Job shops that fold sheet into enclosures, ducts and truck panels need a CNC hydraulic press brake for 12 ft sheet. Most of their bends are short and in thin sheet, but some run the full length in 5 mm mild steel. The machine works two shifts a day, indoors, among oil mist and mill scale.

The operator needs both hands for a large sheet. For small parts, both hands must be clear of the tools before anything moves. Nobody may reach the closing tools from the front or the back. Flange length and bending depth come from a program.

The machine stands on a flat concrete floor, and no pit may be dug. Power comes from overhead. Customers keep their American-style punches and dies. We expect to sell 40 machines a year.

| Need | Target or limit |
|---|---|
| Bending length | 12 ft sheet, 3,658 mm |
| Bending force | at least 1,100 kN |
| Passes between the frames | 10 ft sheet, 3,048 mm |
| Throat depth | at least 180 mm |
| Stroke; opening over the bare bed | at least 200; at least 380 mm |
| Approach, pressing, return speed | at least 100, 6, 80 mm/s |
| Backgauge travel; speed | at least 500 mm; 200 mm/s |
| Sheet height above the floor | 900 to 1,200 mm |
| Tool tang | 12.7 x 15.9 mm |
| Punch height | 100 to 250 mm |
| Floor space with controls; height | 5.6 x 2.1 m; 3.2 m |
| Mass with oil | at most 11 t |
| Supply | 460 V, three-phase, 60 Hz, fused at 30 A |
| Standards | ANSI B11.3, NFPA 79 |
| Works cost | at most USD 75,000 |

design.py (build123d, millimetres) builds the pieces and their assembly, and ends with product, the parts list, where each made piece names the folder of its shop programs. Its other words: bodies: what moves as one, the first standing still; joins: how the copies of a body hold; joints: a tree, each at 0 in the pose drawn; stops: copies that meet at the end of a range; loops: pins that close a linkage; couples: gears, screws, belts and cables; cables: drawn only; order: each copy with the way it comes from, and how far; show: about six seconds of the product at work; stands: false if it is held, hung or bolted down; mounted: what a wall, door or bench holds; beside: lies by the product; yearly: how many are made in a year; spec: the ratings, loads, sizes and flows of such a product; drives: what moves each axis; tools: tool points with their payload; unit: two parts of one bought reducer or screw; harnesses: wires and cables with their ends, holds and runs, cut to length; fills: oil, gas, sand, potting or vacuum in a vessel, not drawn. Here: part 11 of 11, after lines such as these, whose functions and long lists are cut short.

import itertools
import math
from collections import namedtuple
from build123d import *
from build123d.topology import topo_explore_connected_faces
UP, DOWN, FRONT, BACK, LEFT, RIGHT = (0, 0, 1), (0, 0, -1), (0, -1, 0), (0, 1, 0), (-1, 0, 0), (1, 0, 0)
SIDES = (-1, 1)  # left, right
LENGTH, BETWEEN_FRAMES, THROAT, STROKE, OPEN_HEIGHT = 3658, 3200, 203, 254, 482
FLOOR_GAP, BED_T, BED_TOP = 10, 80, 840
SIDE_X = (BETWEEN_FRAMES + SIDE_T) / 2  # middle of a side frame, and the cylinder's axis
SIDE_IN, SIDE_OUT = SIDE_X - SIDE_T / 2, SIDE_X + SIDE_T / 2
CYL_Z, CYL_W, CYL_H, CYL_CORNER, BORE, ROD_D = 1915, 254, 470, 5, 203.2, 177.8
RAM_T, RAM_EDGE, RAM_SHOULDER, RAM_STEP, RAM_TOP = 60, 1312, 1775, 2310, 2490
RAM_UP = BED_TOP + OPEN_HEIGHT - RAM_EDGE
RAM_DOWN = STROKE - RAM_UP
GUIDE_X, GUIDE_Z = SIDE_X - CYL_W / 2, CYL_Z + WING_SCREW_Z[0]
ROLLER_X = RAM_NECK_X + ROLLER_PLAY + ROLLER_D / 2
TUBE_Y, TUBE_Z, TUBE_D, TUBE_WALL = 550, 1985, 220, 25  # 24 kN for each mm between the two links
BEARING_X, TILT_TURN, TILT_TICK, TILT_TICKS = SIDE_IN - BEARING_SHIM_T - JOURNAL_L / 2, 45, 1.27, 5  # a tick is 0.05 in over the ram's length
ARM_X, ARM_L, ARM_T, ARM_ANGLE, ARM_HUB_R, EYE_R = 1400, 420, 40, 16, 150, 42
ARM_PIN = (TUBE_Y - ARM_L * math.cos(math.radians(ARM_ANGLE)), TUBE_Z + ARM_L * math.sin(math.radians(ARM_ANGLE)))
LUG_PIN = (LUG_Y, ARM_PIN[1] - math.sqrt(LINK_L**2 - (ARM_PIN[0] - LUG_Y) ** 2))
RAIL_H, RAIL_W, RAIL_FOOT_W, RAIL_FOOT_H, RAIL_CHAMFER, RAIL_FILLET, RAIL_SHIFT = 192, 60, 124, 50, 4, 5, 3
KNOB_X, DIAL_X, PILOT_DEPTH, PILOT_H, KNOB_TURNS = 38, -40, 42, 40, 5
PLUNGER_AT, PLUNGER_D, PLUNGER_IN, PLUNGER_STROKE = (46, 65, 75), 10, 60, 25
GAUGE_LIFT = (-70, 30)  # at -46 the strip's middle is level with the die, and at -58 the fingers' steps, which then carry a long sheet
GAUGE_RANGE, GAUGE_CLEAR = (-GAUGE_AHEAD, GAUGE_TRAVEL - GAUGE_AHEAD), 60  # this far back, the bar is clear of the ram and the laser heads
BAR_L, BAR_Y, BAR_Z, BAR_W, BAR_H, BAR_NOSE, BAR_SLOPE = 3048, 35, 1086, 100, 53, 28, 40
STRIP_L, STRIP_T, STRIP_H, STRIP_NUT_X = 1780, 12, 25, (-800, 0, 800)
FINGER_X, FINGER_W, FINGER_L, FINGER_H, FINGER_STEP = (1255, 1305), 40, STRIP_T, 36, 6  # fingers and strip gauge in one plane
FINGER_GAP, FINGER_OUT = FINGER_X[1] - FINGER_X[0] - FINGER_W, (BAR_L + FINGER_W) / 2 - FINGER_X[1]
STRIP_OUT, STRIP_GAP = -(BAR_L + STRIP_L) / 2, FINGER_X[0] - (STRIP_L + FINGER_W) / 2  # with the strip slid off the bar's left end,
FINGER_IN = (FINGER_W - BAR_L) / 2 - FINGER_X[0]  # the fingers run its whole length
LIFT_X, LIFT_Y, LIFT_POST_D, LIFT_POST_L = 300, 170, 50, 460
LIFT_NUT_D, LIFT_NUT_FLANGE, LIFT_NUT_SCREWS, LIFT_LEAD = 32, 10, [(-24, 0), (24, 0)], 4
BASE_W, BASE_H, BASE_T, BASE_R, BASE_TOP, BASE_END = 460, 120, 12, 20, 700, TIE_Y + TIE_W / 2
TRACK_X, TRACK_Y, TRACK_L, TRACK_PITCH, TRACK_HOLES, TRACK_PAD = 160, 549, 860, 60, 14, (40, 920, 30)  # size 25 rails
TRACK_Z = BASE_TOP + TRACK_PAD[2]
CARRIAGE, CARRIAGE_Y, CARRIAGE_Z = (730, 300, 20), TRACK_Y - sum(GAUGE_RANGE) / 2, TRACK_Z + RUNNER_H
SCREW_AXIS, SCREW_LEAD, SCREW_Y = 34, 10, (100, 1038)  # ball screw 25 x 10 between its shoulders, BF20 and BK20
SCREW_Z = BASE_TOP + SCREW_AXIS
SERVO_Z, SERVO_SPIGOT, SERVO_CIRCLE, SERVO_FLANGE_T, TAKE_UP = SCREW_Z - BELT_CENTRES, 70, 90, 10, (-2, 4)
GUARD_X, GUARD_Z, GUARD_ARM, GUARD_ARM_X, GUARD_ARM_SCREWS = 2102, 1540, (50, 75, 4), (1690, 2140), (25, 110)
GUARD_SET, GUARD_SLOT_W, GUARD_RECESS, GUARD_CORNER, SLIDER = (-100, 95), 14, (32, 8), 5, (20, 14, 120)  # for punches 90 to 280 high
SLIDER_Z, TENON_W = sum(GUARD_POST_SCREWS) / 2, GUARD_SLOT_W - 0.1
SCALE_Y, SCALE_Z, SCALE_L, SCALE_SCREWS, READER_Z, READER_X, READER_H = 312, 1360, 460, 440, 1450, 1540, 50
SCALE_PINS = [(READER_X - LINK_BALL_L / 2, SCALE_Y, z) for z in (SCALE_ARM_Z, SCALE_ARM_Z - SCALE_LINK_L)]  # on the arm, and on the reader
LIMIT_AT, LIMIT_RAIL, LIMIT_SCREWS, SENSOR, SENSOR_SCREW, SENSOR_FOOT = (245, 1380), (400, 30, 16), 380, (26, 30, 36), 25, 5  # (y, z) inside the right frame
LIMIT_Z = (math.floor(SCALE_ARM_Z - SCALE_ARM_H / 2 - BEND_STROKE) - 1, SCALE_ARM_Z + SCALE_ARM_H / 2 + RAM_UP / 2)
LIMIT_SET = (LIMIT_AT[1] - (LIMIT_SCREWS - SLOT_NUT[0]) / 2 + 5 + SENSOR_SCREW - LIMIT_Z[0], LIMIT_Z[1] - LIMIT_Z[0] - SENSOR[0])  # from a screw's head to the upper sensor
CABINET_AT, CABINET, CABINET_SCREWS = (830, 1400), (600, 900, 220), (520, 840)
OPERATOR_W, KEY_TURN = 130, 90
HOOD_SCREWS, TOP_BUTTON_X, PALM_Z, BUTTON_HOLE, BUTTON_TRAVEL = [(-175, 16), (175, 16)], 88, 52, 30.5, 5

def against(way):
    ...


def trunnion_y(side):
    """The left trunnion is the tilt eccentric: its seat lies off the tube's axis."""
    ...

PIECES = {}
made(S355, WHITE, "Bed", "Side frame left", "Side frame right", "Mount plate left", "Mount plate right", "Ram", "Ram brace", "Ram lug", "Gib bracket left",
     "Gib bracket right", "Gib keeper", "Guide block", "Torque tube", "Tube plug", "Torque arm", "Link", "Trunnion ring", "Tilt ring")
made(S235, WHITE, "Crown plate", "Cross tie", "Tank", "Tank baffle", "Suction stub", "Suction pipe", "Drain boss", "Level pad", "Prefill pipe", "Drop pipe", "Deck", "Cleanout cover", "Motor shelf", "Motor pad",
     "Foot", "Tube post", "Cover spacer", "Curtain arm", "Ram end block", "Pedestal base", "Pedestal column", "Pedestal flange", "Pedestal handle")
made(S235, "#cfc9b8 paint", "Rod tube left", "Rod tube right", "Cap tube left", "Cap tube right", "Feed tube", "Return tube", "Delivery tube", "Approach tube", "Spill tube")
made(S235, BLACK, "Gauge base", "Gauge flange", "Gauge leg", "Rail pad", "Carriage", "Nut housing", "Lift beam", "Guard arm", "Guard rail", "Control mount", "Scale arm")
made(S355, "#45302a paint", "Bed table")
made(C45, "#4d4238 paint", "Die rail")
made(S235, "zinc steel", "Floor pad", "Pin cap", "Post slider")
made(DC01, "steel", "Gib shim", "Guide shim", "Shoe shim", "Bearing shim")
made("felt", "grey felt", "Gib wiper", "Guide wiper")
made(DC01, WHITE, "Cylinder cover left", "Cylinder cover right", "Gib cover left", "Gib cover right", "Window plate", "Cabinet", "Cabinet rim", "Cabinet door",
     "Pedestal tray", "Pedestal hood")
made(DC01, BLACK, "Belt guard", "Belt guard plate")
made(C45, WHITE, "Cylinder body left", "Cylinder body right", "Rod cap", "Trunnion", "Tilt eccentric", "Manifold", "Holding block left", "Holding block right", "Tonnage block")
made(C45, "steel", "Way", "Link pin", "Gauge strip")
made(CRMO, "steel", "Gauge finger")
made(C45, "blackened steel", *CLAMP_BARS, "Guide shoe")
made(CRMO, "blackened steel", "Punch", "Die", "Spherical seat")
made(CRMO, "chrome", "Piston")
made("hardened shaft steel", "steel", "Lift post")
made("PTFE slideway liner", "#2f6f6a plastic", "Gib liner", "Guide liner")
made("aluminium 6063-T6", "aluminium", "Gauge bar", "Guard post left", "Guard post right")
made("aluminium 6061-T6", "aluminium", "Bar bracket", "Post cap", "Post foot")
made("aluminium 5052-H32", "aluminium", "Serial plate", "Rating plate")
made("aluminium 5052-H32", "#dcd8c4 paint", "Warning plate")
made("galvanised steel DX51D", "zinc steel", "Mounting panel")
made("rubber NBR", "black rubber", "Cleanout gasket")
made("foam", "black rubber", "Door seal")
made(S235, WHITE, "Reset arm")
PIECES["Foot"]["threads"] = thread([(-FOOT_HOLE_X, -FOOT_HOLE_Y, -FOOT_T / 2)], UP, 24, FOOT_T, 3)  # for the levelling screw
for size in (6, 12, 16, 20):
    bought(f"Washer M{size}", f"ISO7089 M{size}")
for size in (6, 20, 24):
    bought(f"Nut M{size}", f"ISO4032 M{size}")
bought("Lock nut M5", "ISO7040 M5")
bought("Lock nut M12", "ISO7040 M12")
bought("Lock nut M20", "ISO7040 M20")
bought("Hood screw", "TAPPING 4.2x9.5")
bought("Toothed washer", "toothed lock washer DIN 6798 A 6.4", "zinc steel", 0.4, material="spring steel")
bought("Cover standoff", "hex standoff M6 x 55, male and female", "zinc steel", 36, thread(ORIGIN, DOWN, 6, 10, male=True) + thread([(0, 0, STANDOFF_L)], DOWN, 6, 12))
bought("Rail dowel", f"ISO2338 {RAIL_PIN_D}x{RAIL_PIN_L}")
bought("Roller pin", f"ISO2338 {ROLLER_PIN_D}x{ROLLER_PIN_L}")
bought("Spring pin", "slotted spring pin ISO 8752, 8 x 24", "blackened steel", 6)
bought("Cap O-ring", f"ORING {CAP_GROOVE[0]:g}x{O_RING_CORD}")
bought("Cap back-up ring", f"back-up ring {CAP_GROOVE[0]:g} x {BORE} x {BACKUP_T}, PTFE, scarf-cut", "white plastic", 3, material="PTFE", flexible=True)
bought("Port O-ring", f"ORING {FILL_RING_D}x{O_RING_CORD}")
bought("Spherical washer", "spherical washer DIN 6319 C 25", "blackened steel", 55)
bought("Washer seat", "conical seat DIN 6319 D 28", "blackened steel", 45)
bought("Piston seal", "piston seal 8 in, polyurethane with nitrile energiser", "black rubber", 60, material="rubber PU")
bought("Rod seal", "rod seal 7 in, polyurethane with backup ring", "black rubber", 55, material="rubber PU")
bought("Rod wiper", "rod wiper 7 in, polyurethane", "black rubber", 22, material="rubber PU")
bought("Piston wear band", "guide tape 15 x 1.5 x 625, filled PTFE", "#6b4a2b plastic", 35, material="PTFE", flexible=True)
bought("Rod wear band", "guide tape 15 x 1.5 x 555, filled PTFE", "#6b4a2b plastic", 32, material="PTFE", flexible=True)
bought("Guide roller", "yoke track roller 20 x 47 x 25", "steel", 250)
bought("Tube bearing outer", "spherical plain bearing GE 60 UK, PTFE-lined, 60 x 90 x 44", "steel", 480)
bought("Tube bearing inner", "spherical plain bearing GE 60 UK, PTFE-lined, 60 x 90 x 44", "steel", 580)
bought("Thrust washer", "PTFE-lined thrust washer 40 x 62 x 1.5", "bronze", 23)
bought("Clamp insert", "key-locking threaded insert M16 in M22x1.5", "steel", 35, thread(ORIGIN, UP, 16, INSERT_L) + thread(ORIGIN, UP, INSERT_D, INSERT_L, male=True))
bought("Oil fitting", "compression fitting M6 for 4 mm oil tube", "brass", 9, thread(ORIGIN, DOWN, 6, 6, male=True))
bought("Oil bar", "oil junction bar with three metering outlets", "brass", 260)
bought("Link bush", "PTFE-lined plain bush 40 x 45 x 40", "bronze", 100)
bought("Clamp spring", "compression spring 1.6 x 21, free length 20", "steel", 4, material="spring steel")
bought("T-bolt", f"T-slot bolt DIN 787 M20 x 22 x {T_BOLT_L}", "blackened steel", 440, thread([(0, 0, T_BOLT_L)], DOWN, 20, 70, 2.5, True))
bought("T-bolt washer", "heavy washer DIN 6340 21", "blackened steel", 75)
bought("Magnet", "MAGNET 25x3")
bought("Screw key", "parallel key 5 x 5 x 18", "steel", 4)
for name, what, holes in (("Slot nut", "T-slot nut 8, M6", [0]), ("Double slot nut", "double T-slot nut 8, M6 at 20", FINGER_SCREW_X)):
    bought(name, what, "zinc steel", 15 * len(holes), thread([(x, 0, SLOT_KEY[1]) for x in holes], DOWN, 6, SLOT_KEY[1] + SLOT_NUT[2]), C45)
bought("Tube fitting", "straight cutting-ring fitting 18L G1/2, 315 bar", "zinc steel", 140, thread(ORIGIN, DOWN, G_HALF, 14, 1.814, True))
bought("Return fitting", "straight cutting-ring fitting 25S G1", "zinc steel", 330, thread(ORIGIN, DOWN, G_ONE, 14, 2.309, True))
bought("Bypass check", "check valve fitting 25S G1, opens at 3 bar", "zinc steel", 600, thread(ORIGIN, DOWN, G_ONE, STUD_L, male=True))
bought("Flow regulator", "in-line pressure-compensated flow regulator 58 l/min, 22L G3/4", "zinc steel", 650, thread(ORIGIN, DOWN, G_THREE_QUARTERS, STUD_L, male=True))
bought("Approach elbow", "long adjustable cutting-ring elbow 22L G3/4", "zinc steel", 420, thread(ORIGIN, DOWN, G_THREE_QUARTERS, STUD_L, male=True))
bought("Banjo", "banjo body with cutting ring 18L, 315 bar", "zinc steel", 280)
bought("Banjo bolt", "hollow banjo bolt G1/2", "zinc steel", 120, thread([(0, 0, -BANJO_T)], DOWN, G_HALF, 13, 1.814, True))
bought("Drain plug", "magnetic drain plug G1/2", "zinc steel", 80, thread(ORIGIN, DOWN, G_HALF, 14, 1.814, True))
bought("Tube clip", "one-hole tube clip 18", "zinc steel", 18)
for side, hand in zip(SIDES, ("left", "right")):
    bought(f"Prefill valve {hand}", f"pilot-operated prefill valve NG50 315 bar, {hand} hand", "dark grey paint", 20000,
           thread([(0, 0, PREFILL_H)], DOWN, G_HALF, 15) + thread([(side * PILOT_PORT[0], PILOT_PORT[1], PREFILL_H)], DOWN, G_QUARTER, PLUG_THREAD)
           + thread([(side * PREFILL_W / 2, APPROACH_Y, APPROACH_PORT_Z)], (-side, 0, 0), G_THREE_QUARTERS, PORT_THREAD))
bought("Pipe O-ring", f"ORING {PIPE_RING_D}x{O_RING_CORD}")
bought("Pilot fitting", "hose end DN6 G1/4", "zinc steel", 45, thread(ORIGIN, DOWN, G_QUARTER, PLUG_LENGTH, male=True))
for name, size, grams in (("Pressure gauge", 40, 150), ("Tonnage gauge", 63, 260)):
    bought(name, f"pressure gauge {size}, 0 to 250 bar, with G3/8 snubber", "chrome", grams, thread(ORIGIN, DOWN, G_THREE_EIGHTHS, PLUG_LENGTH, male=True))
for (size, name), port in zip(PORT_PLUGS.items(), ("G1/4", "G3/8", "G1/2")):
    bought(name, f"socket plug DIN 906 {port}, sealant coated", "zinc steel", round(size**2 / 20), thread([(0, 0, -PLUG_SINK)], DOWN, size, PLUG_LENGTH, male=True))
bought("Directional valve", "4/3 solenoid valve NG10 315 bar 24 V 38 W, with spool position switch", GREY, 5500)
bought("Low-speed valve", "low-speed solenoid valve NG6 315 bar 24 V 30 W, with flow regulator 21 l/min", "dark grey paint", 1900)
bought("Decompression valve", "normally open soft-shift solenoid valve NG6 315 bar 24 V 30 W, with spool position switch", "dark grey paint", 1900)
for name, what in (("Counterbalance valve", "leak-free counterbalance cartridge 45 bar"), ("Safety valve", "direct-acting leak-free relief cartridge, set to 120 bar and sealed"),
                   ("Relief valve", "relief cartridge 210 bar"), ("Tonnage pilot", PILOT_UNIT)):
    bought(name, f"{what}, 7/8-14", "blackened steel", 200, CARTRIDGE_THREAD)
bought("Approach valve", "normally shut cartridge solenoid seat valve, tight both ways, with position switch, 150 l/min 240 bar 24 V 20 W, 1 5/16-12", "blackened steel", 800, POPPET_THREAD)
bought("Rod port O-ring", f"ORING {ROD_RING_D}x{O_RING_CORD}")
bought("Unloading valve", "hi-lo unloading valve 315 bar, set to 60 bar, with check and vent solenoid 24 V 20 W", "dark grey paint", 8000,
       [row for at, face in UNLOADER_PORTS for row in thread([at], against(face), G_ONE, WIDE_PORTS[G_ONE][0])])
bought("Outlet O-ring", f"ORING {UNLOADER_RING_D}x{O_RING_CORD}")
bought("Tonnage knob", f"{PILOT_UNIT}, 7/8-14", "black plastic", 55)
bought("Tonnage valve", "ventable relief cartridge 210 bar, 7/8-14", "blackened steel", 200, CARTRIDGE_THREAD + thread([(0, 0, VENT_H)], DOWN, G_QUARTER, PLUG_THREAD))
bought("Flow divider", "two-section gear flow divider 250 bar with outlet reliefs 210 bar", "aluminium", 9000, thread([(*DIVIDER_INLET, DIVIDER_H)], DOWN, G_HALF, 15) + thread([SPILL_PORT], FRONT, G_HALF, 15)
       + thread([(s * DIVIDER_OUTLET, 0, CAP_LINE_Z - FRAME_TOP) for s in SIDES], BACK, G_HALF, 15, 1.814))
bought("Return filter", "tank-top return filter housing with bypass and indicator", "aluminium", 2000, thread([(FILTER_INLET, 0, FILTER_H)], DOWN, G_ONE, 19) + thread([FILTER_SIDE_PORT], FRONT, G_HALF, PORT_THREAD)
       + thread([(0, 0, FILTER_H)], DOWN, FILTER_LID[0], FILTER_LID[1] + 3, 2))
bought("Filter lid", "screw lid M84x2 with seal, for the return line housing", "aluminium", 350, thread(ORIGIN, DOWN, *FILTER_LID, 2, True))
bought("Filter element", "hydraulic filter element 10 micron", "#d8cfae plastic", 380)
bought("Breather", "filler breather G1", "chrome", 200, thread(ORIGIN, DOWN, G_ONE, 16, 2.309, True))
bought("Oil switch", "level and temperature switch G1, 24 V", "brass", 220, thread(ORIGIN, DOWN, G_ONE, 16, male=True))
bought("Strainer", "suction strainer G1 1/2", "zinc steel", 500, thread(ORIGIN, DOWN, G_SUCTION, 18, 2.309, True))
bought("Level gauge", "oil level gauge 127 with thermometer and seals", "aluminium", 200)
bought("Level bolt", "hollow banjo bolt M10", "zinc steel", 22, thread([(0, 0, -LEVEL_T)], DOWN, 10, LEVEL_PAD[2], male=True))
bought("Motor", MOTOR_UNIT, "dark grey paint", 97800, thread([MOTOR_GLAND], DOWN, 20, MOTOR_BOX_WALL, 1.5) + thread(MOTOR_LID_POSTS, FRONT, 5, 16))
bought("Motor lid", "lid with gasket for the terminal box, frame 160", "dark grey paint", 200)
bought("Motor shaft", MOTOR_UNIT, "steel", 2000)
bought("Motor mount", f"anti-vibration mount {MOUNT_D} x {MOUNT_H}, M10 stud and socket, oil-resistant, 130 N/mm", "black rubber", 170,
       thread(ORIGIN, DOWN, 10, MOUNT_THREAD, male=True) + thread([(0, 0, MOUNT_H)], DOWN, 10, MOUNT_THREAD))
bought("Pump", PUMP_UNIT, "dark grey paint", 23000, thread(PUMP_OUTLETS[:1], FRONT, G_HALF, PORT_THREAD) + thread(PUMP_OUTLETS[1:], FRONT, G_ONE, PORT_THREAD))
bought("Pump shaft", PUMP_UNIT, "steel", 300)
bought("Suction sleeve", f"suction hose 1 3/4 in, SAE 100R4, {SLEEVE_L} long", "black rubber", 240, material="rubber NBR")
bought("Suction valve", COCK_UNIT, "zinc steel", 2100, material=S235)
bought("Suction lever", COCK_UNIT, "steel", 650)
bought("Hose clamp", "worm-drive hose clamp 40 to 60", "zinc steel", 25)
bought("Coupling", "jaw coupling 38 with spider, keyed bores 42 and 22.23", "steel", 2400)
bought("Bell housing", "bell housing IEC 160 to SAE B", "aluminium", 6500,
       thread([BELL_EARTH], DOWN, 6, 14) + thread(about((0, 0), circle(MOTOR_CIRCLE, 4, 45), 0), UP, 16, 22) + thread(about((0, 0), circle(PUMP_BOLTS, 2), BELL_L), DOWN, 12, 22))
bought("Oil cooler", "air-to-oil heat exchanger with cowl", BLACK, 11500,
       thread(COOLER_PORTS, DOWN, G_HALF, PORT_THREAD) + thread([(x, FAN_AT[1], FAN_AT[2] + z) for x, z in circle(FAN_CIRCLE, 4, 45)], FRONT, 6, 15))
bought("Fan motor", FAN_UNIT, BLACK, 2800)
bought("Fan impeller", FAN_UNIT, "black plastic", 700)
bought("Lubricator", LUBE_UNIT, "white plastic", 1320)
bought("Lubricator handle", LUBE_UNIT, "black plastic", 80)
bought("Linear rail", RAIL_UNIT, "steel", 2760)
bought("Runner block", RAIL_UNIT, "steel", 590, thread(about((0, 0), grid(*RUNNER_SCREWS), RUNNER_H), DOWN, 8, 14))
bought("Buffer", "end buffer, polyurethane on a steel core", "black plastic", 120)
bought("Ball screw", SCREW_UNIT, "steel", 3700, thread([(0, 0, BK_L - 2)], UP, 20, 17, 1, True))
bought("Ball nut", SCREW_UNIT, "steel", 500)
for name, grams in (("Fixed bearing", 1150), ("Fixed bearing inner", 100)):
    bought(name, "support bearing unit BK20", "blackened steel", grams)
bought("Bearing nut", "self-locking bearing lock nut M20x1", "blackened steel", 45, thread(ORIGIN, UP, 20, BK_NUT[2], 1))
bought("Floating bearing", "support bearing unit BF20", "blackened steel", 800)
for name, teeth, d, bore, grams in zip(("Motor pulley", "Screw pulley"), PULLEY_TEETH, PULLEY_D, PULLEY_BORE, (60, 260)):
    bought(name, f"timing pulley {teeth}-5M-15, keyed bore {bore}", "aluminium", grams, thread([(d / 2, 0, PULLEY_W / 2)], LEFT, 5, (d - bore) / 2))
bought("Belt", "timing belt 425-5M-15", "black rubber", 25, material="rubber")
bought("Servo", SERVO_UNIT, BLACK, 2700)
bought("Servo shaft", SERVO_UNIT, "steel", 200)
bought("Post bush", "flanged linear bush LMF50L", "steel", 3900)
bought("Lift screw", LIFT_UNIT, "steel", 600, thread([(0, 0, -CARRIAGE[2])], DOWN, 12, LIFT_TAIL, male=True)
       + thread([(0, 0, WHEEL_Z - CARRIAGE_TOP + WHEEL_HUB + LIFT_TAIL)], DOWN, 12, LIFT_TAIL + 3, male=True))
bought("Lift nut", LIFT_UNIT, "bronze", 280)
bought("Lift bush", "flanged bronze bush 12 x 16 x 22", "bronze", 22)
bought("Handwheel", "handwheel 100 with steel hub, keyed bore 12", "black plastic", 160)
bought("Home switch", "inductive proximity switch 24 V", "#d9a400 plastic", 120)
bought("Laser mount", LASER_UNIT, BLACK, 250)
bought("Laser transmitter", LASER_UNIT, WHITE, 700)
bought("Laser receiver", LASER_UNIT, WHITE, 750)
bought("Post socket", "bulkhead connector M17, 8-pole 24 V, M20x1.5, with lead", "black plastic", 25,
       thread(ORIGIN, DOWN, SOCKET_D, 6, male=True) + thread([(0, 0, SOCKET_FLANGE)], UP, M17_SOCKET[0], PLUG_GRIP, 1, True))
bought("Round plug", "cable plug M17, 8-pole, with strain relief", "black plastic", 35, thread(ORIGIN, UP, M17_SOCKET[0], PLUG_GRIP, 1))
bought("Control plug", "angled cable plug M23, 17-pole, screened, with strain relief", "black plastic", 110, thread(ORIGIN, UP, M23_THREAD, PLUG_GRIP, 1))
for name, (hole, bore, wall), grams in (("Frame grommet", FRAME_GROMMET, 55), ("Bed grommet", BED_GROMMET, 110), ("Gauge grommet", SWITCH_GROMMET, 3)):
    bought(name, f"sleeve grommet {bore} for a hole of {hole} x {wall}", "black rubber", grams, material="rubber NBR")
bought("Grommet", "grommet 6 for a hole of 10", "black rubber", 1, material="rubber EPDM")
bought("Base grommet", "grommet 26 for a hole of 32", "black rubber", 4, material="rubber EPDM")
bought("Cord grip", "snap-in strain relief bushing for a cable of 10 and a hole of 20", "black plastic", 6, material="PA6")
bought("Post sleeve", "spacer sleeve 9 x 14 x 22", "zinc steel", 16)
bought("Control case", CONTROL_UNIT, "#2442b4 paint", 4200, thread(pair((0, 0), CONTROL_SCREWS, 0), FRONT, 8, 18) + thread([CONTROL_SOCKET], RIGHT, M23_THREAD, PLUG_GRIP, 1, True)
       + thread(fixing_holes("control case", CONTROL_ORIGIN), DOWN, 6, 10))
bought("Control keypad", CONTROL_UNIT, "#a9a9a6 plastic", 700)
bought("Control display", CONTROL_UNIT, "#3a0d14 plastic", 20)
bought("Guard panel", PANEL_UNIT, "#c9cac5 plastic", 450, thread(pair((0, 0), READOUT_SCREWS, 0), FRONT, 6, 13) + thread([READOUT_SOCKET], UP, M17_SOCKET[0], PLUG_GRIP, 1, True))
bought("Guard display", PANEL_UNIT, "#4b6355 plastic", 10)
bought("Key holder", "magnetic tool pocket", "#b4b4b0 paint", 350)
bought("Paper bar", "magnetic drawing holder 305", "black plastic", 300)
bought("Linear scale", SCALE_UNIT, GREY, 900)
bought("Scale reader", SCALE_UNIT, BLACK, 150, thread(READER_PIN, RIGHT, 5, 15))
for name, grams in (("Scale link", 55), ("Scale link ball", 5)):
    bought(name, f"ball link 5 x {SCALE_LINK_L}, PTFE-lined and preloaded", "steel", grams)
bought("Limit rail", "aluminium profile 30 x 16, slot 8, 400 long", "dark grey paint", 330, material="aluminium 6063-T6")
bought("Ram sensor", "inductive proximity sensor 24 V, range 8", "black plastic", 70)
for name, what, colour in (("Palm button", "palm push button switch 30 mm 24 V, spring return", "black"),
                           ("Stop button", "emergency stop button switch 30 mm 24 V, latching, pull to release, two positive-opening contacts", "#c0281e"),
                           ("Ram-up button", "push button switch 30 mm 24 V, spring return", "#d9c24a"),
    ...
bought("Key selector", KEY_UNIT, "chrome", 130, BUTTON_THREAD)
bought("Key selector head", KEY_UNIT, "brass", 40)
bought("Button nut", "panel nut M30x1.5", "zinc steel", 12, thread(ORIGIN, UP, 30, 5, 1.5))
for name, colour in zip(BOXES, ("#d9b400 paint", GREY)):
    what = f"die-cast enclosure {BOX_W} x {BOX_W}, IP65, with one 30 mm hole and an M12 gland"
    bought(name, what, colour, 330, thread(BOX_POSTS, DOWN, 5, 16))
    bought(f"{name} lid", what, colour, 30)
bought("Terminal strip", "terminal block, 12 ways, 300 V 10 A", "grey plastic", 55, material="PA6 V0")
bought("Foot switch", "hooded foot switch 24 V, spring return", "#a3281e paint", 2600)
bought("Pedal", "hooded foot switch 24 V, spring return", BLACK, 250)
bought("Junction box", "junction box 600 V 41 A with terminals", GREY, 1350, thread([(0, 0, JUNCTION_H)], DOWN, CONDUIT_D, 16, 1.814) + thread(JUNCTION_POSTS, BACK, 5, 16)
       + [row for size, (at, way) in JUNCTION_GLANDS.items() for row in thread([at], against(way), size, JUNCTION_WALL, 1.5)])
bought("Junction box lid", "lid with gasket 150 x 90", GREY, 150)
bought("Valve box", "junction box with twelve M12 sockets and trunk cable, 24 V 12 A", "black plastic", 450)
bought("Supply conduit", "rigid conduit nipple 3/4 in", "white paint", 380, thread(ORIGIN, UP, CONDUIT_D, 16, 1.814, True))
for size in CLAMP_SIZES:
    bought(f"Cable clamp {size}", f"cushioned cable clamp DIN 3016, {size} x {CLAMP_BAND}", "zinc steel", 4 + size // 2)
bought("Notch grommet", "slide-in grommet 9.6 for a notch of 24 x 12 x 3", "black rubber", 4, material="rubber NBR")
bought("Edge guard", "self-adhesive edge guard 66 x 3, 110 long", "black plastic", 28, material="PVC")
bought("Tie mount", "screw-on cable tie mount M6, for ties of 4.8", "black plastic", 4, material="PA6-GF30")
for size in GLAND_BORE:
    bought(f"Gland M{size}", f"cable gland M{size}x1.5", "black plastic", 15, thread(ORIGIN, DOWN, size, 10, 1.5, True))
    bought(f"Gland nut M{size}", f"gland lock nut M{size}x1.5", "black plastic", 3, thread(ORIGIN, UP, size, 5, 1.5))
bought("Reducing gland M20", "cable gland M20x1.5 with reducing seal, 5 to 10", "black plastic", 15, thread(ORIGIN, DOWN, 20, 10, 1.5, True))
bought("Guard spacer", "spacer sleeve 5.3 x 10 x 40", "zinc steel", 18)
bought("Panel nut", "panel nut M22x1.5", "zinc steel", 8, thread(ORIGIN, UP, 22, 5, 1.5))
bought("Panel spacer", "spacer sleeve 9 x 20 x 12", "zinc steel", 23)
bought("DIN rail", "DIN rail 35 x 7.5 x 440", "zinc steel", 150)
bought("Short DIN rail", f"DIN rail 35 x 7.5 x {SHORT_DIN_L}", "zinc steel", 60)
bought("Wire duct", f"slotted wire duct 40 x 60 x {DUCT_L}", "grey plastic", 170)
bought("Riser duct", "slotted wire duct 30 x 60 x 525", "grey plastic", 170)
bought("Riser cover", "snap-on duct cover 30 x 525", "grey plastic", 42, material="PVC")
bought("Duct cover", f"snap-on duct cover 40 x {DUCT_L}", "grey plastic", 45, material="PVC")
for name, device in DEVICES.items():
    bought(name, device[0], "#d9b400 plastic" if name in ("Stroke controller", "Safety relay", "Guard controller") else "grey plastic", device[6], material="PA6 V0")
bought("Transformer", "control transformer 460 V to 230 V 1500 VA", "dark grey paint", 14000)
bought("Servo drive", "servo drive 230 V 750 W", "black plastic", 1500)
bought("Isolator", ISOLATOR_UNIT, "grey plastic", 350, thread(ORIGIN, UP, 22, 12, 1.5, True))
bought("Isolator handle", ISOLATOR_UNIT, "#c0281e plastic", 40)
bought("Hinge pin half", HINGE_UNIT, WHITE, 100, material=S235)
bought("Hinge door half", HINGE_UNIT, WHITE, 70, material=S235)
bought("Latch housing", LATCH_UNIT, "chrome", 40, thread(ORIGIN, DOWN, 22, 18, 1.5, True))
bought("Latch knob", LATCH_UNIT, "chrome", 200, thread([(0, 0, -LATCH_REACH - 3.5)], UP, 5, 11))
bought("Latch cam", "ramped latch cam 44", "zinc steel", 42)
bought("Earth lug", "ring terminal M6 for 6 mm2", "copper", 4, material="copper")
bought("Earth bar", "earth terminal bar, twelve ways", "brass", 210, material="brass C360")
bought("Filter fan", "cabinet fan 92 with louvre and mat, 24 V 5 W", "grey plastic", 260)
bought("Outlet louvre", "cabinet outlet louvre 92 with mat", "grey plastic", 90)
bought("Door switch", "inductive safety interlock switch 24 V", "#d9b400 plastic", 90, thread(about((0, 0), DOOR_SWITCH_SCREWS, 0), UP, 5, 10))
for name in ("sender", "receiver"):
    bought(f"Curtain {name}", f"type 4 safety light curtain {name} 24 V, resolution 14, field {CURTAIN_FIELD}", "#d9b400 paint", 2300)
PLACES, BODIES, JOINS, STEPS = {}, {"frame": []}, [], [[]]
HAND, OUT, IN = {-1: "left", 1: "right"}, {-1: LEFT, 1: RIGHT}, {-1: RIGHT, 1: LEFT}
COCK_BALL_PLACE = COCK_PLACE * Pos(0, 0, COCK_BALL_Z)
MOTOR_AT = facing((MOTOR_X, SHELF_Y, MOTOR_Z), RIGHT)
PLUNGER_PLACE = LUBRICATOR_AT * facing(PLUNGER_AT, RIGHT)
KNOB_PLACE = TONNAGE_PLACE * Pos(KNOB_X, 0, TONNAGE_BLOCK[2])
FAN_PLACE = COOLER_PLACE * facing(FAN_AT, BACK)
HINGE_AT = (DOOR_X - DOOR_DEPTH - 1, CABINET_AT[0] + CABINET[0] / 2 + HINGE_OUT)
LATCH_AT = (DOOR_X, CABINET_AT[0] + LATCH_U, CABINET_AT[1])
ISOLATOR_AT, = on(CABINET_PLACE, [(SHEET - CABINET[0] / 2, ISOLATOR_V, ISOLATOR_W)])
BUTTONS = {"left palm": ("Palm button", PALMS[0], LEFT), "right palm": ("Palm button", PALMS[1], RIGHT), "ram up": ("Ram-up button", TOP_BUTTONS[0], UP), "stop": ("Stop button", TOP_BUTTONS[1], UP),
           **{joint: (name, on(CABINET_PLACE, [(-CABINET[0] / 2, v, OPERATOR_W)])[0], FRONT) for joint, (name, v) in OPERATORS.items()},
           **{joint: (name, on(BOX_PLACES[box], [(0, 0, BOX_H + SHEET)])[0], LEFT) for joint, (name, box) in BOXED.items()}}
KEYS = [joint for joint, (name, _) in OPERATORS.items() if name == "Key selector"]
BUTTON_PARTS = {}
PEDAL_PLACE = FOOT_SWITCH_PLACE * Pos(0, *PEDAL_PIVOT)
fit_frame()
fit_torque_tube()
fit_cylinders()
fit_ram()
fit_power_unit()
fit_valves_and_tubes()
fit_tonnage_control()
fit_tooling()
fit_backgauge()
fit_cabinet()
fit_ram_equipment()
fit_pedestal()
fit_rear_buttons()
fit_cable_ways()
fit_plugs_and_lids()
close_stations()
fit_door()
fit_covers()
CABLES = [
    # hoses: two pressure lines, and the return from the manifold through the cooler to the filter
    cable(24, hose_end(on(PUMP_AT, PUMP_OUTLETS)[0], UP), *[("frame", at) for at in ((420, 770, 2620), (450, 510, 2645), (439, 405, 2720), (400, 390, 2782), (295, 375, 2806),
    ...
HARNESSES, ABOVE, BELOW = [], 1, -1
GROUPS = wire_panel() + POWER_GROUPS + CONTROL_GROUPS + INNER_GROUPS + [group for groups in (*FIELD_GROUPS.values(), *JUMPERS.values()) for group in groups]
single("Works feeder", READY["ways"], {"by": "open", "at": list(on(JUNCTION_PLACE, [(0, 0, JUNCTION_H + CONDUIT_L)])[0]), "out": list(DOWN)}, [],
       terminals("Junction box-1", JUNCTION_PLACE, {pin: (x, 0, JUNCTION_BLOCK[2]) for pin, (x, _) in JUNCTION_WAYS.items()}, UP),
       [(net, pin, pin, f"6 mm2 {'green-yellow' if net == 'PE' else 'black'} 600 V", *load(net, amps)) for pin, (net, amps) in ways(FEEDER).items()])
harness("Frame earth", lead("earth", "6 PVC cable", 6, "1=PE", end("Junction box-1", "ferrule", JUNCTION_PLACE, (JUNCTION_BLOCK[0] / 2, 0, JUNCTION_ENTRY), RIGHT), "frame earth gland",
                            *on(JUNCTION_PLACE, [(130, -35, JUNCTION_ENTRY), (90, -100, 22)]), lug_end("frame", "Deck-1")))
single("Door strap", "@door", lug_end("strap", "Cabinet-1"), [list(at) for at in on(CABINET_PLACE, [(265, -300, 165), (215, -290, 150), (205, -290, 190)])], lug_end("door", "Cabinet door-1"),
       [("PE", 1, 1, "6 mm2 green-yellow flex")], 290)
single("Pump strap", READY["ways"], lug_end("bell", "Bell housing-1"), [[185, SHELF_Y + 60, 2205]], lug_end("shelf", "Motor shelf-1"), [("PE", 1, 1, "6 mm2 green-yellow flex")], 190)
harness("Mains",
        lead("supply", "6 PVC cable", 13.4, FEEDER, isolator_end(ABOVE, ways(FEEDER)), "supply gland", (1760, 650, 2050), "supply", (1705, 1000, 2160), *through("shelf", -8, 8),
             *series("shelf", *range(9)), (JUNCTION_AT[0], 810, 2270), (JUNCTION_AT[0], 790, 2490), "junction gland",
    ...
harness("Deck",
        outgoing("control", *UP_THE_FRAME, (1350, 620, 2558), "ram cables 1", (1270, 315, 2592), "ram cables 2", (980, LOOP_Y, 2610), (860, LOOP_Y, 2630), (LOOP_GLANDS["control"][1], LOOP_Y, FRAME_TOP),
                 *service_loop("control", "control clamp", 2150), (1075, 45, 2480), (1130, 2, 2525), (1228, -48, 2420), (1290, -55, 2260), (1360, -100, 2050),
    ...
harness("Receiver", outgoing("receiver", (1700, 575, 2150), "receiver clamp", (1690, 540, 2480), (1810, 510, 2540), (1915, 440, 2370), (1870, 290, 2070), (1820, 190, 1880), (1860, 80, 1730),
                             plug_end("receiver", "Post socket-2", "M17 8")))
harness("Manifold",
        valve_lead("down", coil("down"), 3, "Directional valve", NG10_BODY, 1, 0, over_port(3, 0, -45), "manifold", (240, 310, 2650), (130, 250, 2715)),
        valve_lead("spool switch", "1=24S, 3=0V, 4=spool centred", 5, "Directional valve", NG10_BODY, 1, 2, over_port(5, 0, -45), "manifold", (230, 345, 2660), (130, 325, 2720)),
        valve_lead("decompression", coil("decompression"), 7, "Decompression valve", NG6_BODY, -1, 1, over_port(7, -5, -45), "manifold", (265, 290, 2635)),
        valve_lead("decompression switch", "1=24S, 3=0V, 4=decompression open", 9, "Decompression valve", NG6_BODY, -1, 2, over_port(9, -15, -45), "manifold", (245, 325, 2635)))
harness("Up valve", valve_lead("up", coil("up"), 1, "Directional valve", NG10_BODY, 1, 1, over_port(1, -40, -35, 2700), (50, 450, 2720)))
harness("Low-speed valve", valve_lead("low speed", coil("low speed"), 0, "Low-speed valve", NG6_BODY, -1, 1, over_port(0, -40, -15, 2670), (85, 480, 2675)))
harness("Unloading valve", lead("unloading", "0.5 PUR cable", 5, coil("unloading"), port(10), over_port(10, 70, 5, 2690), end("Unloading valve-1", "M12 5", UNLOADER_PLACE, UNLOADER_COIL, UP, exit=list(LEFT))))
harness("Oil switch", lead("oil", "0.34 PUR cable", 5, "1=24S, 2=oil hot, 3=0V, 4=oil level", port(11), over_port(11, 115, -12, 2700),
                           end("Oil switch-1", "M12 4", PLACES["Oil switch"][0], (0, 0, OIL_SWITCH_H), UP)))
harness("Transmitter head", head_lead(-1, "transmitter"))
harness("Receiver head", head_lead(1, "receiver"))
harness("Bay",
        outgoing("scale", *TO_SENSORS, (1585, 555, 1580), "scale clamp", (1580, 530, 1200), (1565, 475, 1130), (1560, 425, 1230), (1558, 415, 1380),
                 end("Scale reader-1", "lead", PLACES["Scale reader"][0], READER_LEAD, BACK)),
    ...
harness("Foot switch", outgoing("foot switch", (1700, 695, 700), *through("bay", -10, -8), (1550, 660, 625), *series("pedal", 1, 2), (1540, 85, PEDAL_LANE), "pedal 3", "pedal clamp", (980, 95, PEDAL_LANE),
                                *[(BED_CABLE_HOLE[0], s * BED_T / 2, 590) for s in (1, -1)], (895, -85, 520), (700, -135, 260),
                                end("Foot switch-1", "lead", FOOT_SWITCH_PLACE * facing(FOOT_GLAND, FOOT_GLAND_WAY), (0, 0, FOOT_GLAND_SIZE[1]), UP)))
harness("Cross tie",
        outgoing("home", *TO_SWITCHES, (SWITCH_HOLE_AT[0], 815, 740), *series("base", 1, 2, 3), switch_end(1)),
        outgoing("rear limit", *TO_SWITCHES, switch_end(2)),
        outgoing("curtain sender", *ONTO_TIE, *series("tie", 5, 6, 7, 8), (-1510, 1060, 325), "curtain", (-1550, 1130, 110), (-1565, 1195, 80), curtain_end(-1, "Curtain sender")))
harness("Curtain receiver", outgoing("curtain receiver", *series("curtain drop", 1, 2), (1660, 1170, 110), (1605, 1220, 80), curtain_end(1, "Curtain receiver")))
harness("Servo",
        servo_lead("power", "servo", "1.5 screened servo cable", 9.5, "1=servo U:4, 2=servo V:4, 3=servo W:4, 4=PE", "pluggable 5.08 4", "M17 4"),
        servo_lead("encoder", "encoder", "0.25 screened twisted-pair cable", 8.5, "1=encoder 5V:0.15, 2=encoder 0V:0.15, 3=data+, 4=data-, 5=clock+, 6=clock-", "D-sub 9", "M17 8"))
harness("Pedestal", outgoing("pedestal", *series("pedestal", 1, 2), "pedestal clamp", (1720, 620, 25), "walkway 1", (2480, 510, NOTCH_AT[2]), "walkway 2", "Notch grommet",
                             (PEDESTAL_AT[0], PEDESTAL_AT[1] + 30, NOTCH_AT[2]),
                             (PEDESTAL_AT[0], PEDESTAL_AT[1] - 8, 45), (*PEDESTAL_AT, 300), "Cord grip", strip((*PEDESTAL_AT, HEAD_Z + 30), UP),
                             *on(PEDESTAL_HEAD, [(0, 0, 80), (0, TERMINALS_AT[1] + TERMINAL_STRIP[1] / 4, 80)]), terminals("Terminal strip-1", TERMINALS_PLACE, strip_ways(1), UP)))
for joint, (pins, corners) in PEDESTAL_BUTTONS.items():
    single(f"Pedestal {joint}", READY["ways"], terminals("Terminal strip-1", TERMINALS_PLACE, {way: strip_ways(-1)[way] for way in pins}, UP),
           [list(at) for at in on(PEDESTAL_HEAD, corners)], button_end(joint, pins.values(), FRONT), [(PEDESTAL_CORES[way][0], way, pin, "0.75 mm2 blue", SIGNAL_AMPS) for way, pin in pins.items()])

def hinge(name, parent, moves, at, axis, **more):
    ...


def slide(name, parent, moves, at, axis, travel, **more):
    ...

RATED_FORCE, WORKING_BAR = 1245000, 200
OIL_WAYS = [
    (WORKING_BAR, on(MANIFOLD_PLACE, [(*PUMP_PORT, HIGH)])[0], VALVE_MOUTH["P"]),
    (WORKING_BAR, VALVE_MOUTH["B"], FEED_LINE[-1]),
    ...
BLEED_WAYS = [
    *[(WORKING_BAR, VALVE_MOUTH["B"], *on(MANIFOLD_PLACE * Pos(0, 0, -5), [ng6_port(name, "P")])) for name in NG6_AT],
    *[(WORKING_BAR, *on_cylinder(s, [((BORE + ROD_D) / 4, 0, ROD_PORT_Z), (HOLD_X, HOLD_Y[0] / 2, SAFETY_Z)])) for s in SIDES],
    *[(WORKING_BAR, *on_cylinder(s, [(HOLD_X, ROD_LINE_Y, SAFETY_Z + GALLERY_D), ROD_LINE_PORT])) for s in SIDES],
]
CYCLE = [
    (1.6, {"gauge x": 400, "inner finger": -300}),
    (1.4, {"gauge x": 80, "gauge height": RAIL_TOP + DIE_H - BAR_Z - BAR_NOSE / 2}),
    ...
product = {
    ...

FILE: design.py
    "pieces": PIECES,
    "bodies": BODIES,
    "joins": JOINS,
    "joints": [
        # For the full stroke the ram is level, the gauge bar out from under it, and the punches are off; with these on, the lower limit ends it
        slide("ram", "frame", "right piston", (SIDE_X, 0, CYL_Z), DOWN, (-RAM_UP, RAM_DOWN), after={"gauge x": GAUGE_CLEAR, "tilt": 0}),
        slide("left piston", "frame", "left piston", (-SIDE_X, 0, CYL_Z), DOWN, (-RAM_UP, RAM_DOWN)),
        hinge("ram seat", "right piston", "ram", (SIDE_X, 0, GUIDE_Z), BACK),  # no pin: it rocks on both rods' spherical ends, between the edge rollers
        hinge("tilt", "frame", "eccentric", (-SIDE_X, trunnion_y(-1), TUBE_Z), RIGHT, range=[-TILT_TURN, TILT_TURN], after={"ram": 0}, holds_by=["Tilt ring-1", "Tilt eccentric-1"]),
        hinge("torque tube", "frame", "torque tube", (BEARING_X, TUBE_Y, TUBE_Z), RIGHT, type="ball"),
        *[hinge(f"{HAND[s]} link", "torque tube", f"{HAND[s]} link", (s * ARM_X, *ARM_PIN), RIGHT, type="turn-slide") for s in SIDES],
        *[hinge(f"{HAND[s]} roller", "frame", f"{HAND[s]} roller", (s * ROLLER_X, 0, GUIDE_Z), BACK) for s in SIDES],
        slide("scale reader", "frame", "scale reader", (SIDE_IN, SCALE_Y, READER_Z), DOWN, (-RAM_UP, RAM_DOWN)),
        hinge("scale link", "ram", "scale link", SCALE_PINS[0], RIGHT, type="ball"),
        slide("die centring", "frame", "die rail", (0, 0, BED_TOP), BACK, (-RAIL_SHIFT, RAIL_SHIFT), holds_by=["T-bolt washer-1", "Die rail-1"]),
        slide("gauge x", "frame", "carriage", (TRACK_X, CARRIAGE_Y, TRACK_Z), BACK, GAUGE_RANGE),
        hinge("ball screw", "frame", "ball screw", (0, SCREW_Y[1], SCREW_Z), BACK),
        hinge("servo", "frame", "servo rotor", (0, BASE_END, SERVO_Z), BACK),
        slide("gauge height", "carriage", "gauge bar", (LIFT_X, LIFT_Y, CARRIAGE_Z), UP, GAUGE_LIFT, holds_by=["Lift screw-1", "Lift nut-1"], after={"gauge x": GAUGE_CLEAR}),  # its lowest part lies behind the die rail
        hinge("handwheel", "carriage", "lift screw", (0, LIFT_Y, CARRIAGE_Z), UP),
        slide("gauge strip", "gauge bar", "gauge strip", (0, BAR_Y, BAR_Z), RIGHT, (STRIP_OUT, STRIP_GAP), holds_by=["Double slot nut-2", "Gauge bar-1"], comes_out=True, after={"gauge x": GAUGE_CLEAR}),
        slide("inner finger", "gauge bar", "inner finger", (FINGER_X[0], BAR_Y, BAR_Z), RIGHT, (FINGER_IN, FINGER_GAP), holds_by=["Double slot nut-4", "Gauge bar-1"], comes_out=True,
              after={"gauge x": GAUGE_CLEAR, "gauge strip": STRIP_OUT}),
        slide("outer finger", "gauge bar", "outer finger", (FINGER_X[1], BAR_Y, BAR_Z), RIGHT, (FINGER_IN - FINGER_GAP, FINGER_OUT), holds_by=["Double slot nut-5", "Gauge bar-1"], comes_out=True,
              after={"gauge x": GAUGE_CLEAR, "gauge strip": STRIP_OUT, "inner finger": FINGER_IN}),
        *[slide(f"{HAND[s]} post", "ram", f"{HAND[s]} post", (s * GUARD_X, RAM_T / 2, SLIDER_Z), UP, GUARD_SET, holds_by=[f"Post slider-{k}", f"Guard rail-{k}"]) for k, s in enumerate(SIDES, 1)],
        slide("lower limit", "frame", "lower limit", (SIDE_IN, LIMIT_AT[0], LIMIT_Z[0]), UP, LIMIT_SET, holds_by=["Slot nut-1", "Limit rail-1"]),
        hinge("pump", "frame", "pump rotor", MOTOR_AT.position, RIGHT),
        hinge("fan", "frame", "fan", FAN_PLACE.position, BACK),
        # what stops, holds or returns the knobs, buttons, keys, latch, lever, pedal and plunger lies inside each bought unit
        hinge("tonnage", "frame", "tonnage knob", KNOB_PLACE.position, LEFT, range=[-KNOB_TURNS * 360, 0], holds_by=["Tonnage pilot-1", "Tonnage knob-1"]),  # a screw inside the valve
        slide("lubricator", "frame", "lubricator", PLUNGER_PLACE.position, FRONT, (0, PLUNGER_STROKE), holds_by=["Lubricator-1", "Lubricator handle-1"]),
        hinge("suction valve", "frame", "suction lever", COCK_BALL_PLACE.position, UP, range=[0, 90], holds_by=["Suction valve-1", "Suction lever-1"]),
        hinge("door", "frame", "door", (*HINGE_AT, CABINET_AT[1]), UP, range=[0, 180], after={"latch": 90}, lifts_off=True, holds_by="hand"),  # its hinges have no stop; this is the opening in use
        hinge("latch", "door", "latch", LATCH_AT, RIGHT, range=[0, 90], holds_by=["Latch housing-1", "Latch cam-1"]),
        hinge("isolator", "frame", "isolator", ISOLATOR_AT, FRONT, range=[0, 90], holds_by=["Isolator-1", "Isolator handle-1"]),
        hinge("pedal", "frame", "pedal", PEDAL_PLACE.position, PEDAL_PLACE.x_axis.direction, range=[0, 10], holds_by=["Foot switch-1", "Pedal-1"]),
        *[slide(joint, "frame", joint, at, against(way), (0, BUTTON_TRAVEL), holds_by=BUTTON_PARTS[joint]) for joint, (_, at, way) in BUTTONS.items() if joint not in KEYS],
        *[hinge(joint, "frame", joint, BUTTONS[joint][1], BACK, range=[0, KEY_TURN], holds_by=BUTTON_PARTS[joint]) for joint in KEYS],
    ],
    "loops": [
        *[{"between": [f"{HAND[s]} link", "ram"], "at": [s * ARM_X, *LUG_PIN], "axis": list(RIGHT)} for s in SIDES],
        {"between": ["eccentric", "torque tube"], "type": "ball", "at": [-BEARING_X, TUBE_Y, TUBE_Z], "axis": list(RIGHT)},
        {"between": ["scale link", "scale reader"], "type": "ball", "at": list(SCALE_PINS[1]), "axis": list(RIGHT)},
        {"between": ["left piston", "ram"], "at": [-SIDE_X, 0, GUIDE_Z], "axis": list(BACK)},  # the left rod's spherical seat
    ],
    "couples": [
        {"follows": "ball screw", "drive": "gauge x", "ratio": -360 / SCREW_LEAD, "between": ["Ball screw-1", "Ball nut-1"], "unit": True},
        {"follows": "servo", "drive": "ball screw", "between": ["Motor pulley-1", "Screw pulley-1"], "belt": "Belt-1"},
        {"follows": "handwheel", "drive": "gauge height", "ratio": -360 / LIFT_LEAD, "between": ["Lift screw-1", "Lift nut-1"], "unit": True},
    ],
    "stops": [
        {"joint": "ram", "at": -RAM_UP, "between": ["Piston-2", "Cylinder body right-1"]},
        {"joint": "ram", "at": RAM_DOWN, "between": ["Piston-2", "Rod cap-2"]},
        *[{"joint": "tilt", "at": s * TILT_TURN, "between": ["Spring pin-3", f"Spring pin-{k}"]} for s, k in zip(SIDES, (2, 1))],
        *[{"joint": "die centring", "at": s * RAIL_SHIFT, "between": ["T-bolt-1", "Die rail-1"]} for s in SIDES],
        {"joint": "gauge x", "at": GAUGE_RANGE[0], "between": ["Runner block-1", "Buffer-1"]},
        {"joint": "gauge x", "at": GAUGE_RANGE[1], "between": ["Runner block-2", "Buffer-2"]},
        {"joint": "gauge height", "at": GAUGE_LIFT[0], "between": ["Lift nut-1", "Lift screw-1"]},
        {"joint": "gauge height", "at": GAUGE_LIFT[1], "between": ["Lift nut-1", "Handwheel-1"]},
        {"joint": "gauge strip", "at": STRIP_GAP, "between": ["Gauge finger-1", "Gauge strip-1"]},
        *[{"joint": f"{which} finger", "at": at, "between": ["Gauge finger-1", "Gauge finger-2"]} for which, at in (("inner", FINGER_GAP), ("outer", FINGER_IN - FINGER_GAP))],
        *[{"joint": f"{HAND[s]} post", "at": at, "between": [f"Post slider-{k}", f"Guard rail-{k}"]} for k, s in enumerate(SIDES, 1) for at in GUARD_SET],
        {"joint": "lower limit", "at": LIMIT_SET[0], "between": ["Slot nut-1", "Cap screw M6x12-5"]},
        {"joint": "lower limit", "at": LIMIT_SET[1], "between": ["Ram sensor-1", "Ram sensor-2"]},
        *[{"joint": joint, "at": BUTTON_TRAVEL, "between": parts} for joint, parts in BUTTON_PARTS.items() if joint not in KEYS],
    ],
    "drives": [
        # Two bores of 203.2 at 200 bar (peak: the relief's 210), less 45 bar in the rod ends, and the ram's weight.
        # The speed is the approach, 58 l/min out of each rod end; it presses at 7 mm/s, ends the bend at 1.8 and returns at 96.
        {"joint": "ram", "by": ["Cylinder body right-1", "Piston-2"], "rated": RATED_FORCE, "peak": 1315000, "speed": 127, "brake": True},
        # 2.4 N m at 3000 rpm, belt 2:1, lead 10
        {"joint": "gauge x", "by": ["Servo-1", "Servo shaft-1"], "rated": 2500, "peak": 7000, "speed": 250, "brake": False},
        # the small pump alone takes 57 N m at 200 bar, and both together 53 N m at the unloading valve's 60 bar
        {"joint": "pump", "by": ["Motor-1", "Motor shaft-1"], "rated": 59, "peak": 140, "speed": 10560, "brake": False},
        {"joint": "fan", "by": ["Fan motor-1", "Fan impeller-1"], "rated": 0.4, "peak": 0.7, "speed": 9900, "brake": False},
    ],
    "tools": [{"on": "Ram-1", "at": [0, 0, RAM_EDGE], "payload_kg": 250}, {"on": "Gauge bar-1", "at": [0, BAR_Y - STRIP_T, BAR_Z + BAR_NOSE / 2], "payload_kg": 10}],
    "cables": CABLES,
    "harnesses": HARNESSES,
    "order": STEPS[0],
    "fills": [{"in": "Tank-1", "of": "mineral oil", "litres": 265}],
    "stands": False,
    "mounted": [f"{name}-{k}" for name in ("Floor pad", "Stud M20x90") for k in range(1, 5)],
    "beside": ["Pedestal base-1"],
    "show": [{"move": {"ram": 0, "tilt": 0, "pump": 500 * k, "fan": 400 * k, **move}, "seconds": seconds} for k, (seconds, move) in enumerate(CYCLE, 1)],
    "spec": {
        "grams": 9300000,
        "size": [5080, 1865, 2850],  # with pedestal and foot switch where they stand
        "volts": 460,
        "watts": 13500,  # drawn from three phases with the motor at its rating
        "mates": [["Punch-1", "US punch"], ["Ram-1", "US punch clamp"], ["Die-1", "US die"], ["Die rail-1", "US die clamp"], ["Bed table-1", "T-slot 22"],
                  ["Manifold-1", "NG10 subplate"], ["Bell housing-1", "IEC 160 B5 bell"], ["Bell housing-1", "SAE B mount"], ["Tonnage block-1", "G1/4 port"], ["Rail pad-1", "rail bed 25"],
                  ["Carriage-1", "flange block 25 table"], ["Nut housing-1", "nut housing 25"], ["Gauge base-1", "BK 20 base"], ["Pedestal hood-1", "30 hole"]],
        "work": [{"drive": "ram", "by": "fluid", "out": "ram", "travel": STROKE, "newtons": RATED_FORCE, "rated": RATED_FORCE}],
        "flows": [{"of": "mineral oil", "bar": bar, "in": list(start), "out": list(end), "bore": bore} for bore, ways in ((9, OIL_WAYS), (5, BLEED_WAYS)) for bar, start, end in ways],
        "loads": [{"in": f"Cylinder body {HAND[s]}-1", "bar": WORKING_BAR} for s in SIDES],
    },
}
